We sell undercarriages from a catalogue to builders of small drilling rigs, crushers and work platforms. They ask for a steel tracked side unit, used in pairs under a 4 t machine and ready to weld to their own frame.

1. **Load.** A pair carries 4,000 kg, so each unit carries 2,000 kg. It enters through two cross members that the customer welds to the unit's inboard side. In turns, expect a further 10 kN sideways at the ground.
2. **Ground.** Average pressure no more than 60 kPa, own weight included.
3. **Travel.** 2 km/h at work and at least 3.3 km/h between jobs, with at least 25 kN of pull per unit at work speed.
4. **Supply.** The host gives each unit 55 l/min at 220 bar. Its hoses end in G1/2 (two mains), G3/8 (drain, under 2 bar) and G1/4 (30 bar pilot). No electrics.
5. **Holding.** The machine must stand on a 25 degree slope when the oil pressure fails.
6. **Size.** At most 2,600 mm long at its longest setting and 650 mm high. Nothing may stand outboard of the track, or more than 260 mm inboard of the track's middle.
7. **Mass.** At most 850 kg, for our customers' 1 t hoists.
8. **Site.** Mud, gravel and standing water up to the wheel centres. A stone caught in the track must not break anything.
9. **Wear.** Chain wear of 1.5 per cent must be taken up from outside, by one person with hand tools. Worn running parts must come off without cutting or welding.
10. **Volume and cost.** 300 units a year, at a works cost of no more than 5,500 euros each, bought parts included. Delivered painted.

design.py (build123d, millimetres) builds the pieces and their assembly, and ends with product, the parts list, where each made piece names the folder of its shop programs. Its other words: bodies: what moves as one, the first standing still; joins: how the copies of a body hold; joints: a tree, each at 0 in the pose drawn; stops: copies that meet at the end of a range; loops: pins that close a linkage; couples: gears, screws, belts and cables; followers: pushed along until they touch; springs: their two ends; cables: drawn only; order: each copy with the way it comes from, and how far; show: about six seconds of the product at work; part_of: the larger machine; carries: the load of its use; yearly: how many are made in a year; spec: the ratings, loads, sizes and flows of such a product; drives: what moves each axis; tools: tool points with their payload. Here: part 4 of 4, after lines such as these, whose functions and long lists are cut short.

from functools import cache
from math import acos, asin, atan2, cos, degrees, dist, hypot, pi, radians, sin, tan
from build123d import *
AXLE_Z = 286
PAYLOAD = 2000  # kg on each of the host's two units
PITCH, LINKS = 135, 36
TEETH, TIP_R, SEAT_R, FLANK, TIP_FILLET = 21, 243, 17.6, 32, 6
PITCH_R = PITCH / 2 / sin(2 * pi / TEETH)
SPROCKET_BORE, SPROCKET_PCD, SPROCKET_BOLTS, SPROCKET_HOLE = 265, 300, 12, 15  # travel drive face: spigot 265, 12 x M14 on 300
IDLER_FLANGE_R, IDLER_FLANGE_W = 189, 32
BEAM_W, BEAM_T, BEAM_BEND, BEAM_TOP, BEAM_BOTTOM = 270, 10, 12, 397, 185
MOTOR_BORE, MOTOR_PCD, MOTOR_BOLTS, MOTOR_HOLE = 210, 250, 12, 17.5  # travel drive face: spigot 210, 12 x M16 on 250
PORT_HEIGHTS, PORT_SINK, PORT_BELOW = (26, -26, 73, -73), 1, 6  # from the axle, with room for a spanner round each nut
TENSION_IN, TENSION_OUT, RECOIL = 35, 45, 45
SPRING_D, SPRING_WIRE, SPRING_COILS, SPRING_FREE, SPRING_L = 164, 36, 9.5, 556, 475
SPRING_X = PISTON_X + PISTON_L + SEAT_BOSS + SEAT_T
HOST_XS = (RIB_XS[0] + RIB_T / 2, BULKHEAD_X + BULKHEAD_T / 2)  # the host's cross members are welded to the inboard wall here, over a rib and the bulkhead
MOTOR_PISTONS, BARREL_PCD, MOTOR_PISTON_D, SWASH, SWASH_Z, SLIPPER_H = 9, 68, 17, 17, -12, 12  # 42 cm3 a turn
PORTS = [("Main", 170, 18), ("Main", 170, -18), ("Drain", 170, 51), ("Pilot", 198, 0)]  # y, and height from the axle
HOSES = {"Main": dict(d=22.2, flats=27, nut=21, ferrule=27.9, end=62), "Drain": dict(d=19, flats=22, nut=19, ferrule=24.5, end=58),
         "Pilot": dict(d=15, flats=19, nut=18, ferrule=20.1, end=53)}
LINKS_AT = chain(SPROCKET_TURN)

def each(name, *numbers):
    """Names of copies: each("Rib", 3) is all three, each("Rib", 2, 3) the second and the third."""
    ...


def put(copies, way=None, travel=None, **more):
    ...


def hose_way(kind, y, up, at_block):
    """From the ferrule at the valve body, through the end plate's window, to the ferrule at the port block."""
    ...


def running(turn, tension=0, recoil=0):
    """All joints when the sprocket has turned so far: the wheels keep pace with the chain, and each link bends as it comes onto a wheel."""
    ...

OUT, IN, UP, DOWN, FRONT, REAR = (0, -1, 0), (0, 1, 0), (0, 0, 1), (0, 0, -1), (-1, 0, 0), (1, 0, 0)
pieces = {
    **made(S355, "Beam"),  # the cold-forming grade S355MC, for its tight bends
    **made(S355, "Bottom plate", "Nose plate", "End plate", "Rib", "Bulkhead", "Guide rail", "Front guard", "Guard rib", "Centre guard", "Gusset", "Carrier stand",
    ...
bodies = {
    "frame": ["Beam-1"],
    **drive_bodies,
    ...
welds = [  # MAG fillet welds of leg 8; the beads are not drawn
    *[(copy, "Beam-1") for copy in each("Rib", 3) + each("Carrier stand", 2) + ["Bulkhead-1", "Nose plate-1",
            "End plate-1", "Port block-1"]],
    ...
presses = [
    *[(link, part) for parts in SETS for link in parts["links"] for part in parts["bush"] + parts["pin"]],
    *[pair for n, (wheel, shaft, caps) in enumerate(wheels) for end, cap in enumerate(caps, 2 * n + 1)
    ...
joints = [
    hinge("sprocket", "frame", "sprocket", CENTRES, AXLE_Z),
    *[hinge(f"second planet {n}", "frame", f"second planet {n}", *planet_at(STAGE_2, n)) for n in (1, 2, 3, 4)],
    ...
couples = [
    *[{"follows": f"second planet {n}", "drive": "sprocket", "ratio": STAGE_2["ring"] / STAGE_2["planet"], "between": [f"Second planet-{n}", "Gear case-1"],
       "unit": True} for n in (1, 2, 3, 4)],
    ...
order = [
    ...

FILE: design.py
    put("Motor lid-1", IN, 20), put(each("Lid washer", 3), IN, 10), put(each("Lid bolt", 3), IN, 30),
]

LOSSLESS_TORQUE = 7500  # N m: 42 cm3 at 220 bar through 51:1; sprocket, idler and spring are sized for it
DRIVE_TORQUE = 6400  # N m after the losses of motor and gears; the host's relief valve allows no more, so it is the peak too
PEAK_PULL = round(1000 * LOSSLESS_TORQUE / PITCH_R, -3)
SHOW_TURN, SHOW_GIVE = 165, 8
show = [
    *[running(0, tension=-SHOW_GIVE * sin(pi * k / 12) ** 2) for k in range(1, 13)],
    *[running(SHOW_TURN * sin(pi * k / 48) ** 2, recoil=SHOW_GIVE * max(0, 1 - abs(k - 12) / 4)) for k in range(1, 49)],
]
product = {
    "name": "Steel crawler side unit, 4 t class",
    "yearly": 300,
    "part_of": "tracked drilling rig",
    "pieces": pieces,
    "bodies": bodies,
    "joins": [[*pair, "weld"] for pair in welds] + [[*pair, "press"] for pair in presses],
    "joints": joints,
    "loops": [{"between": [f"link {LINKS}", "link 1"], "at": [LINKS_AT[0][0], 0, LINKS_AT[0][1]], "axis": list(OUT)}],
    "couples": couples,
    "followers": [{"joint": f"motor piston {n}", "between": [f"Motor piston-{n}", "Slipper ring-1"], "toward": 1} for n in range(1, MOTOR_PISTONS + 1)],
    "stops": [{"joint": "recoil", "at": 0, "between": ["Spring nut-1", "Spring seat-2"]},
              {"joint": "recoil", "at": RECOIL, "between": ["Spring rod-1", "Spring seat-2"]},
              {"joint": "tension", "at": -TENSION_IN, "between": ["Grease cylinder-1", "Piston-1"]},
              {"joint": "tension", "at": TENSION_OUT, "between": ["Gland-1", "Piston-1"]}],
    "springs": [{"copy": "Recoil spring-1", "from": ["piston", [SPRING_X, 0, AXLE_Z]], "to": ["frame", [SPRING_X + SPRING_L, 0, AXLE_Z]]}],
    "drives": [{"joint": "sprocket", "by": ["Drive housing-1", "Gear case-1"], "rated": DRIVE_TORQUE, "peak": DRIVE_TORQUE, "speed": 145, "brake": True}],
    # The unit has no electrics. The host's pump feeds it, and the host's stop button closes its travel valve:
    #   two main lines G1/2, 55 l/min at 220 bar: port block - hose - check valve - motor, and back through the counterbalance spool, which the supply
    #     shifts; shifted, it also feeds the step of the brake piston, and centred it shuts the motor in
    #   drain G3/8, under 2 bar: motor case - valve body - hose - port block
    #   pilot G1/4, 30 bar: port block - hose - speed spool, which lets the supply onto the shift piston; that tips the swash plate for the fast range
    "cables": [{"d": HOSES[port[0]]["d"], "finish": "black rubber", "through": hose_way(*port, at_block)} for port, at_block in zip(PORTS, PORT_HEIGHTS)],
    "order": order,
    "show": [{"move": move, "seconds": 0.1, "steady": True} for move in show],
    "tools": [{"on": "Beam-1", "at": [sum(HOST_XS) / 2, BEAM_W / 2, AXLE_Z], "payload_kg": PAYLOAD}],
    "carries": [{"on": ["Beam-1"], "newtons": 10 * PAYLOAD}],
    "spec": {
        "grams": 760000,
        "size": [2285, None, 573],
        "mates": [["Port block-1", "G1/2"], ["Port block-1", "G3/8"], ["Port block-1", "G1/4"], ["Sprocket-1", f"PCD {SPROCKET_PCD}"],
                  ["Motor plate-1", f"PCD {MOTOR_PCD}"]],
        "loads": [*[{"on": "Beam-1", "newtons": 10 * PAYLOAD / 2, "way": list(DOWN), "at": [x, BEAM_W / 2, AXLE_Z]} for x in HOST_XS],
                  {"in": "Grease cylinder-1", "bar": 370},
                  {"on": "Idler-1", "newtons": 2 * PEAK_PULL, "way": list(REAR), "at": [-IDLER_FLANGE_R, 0, AXLE_Z]},
                  {"on": "Sprocket-1", "newtons": PEAK_PULL, "way": list(FRONT), "at": [LINKS_AT[0][0] - SEAT_R, 0, LINKS_AT[0][1]]}],
    },
}
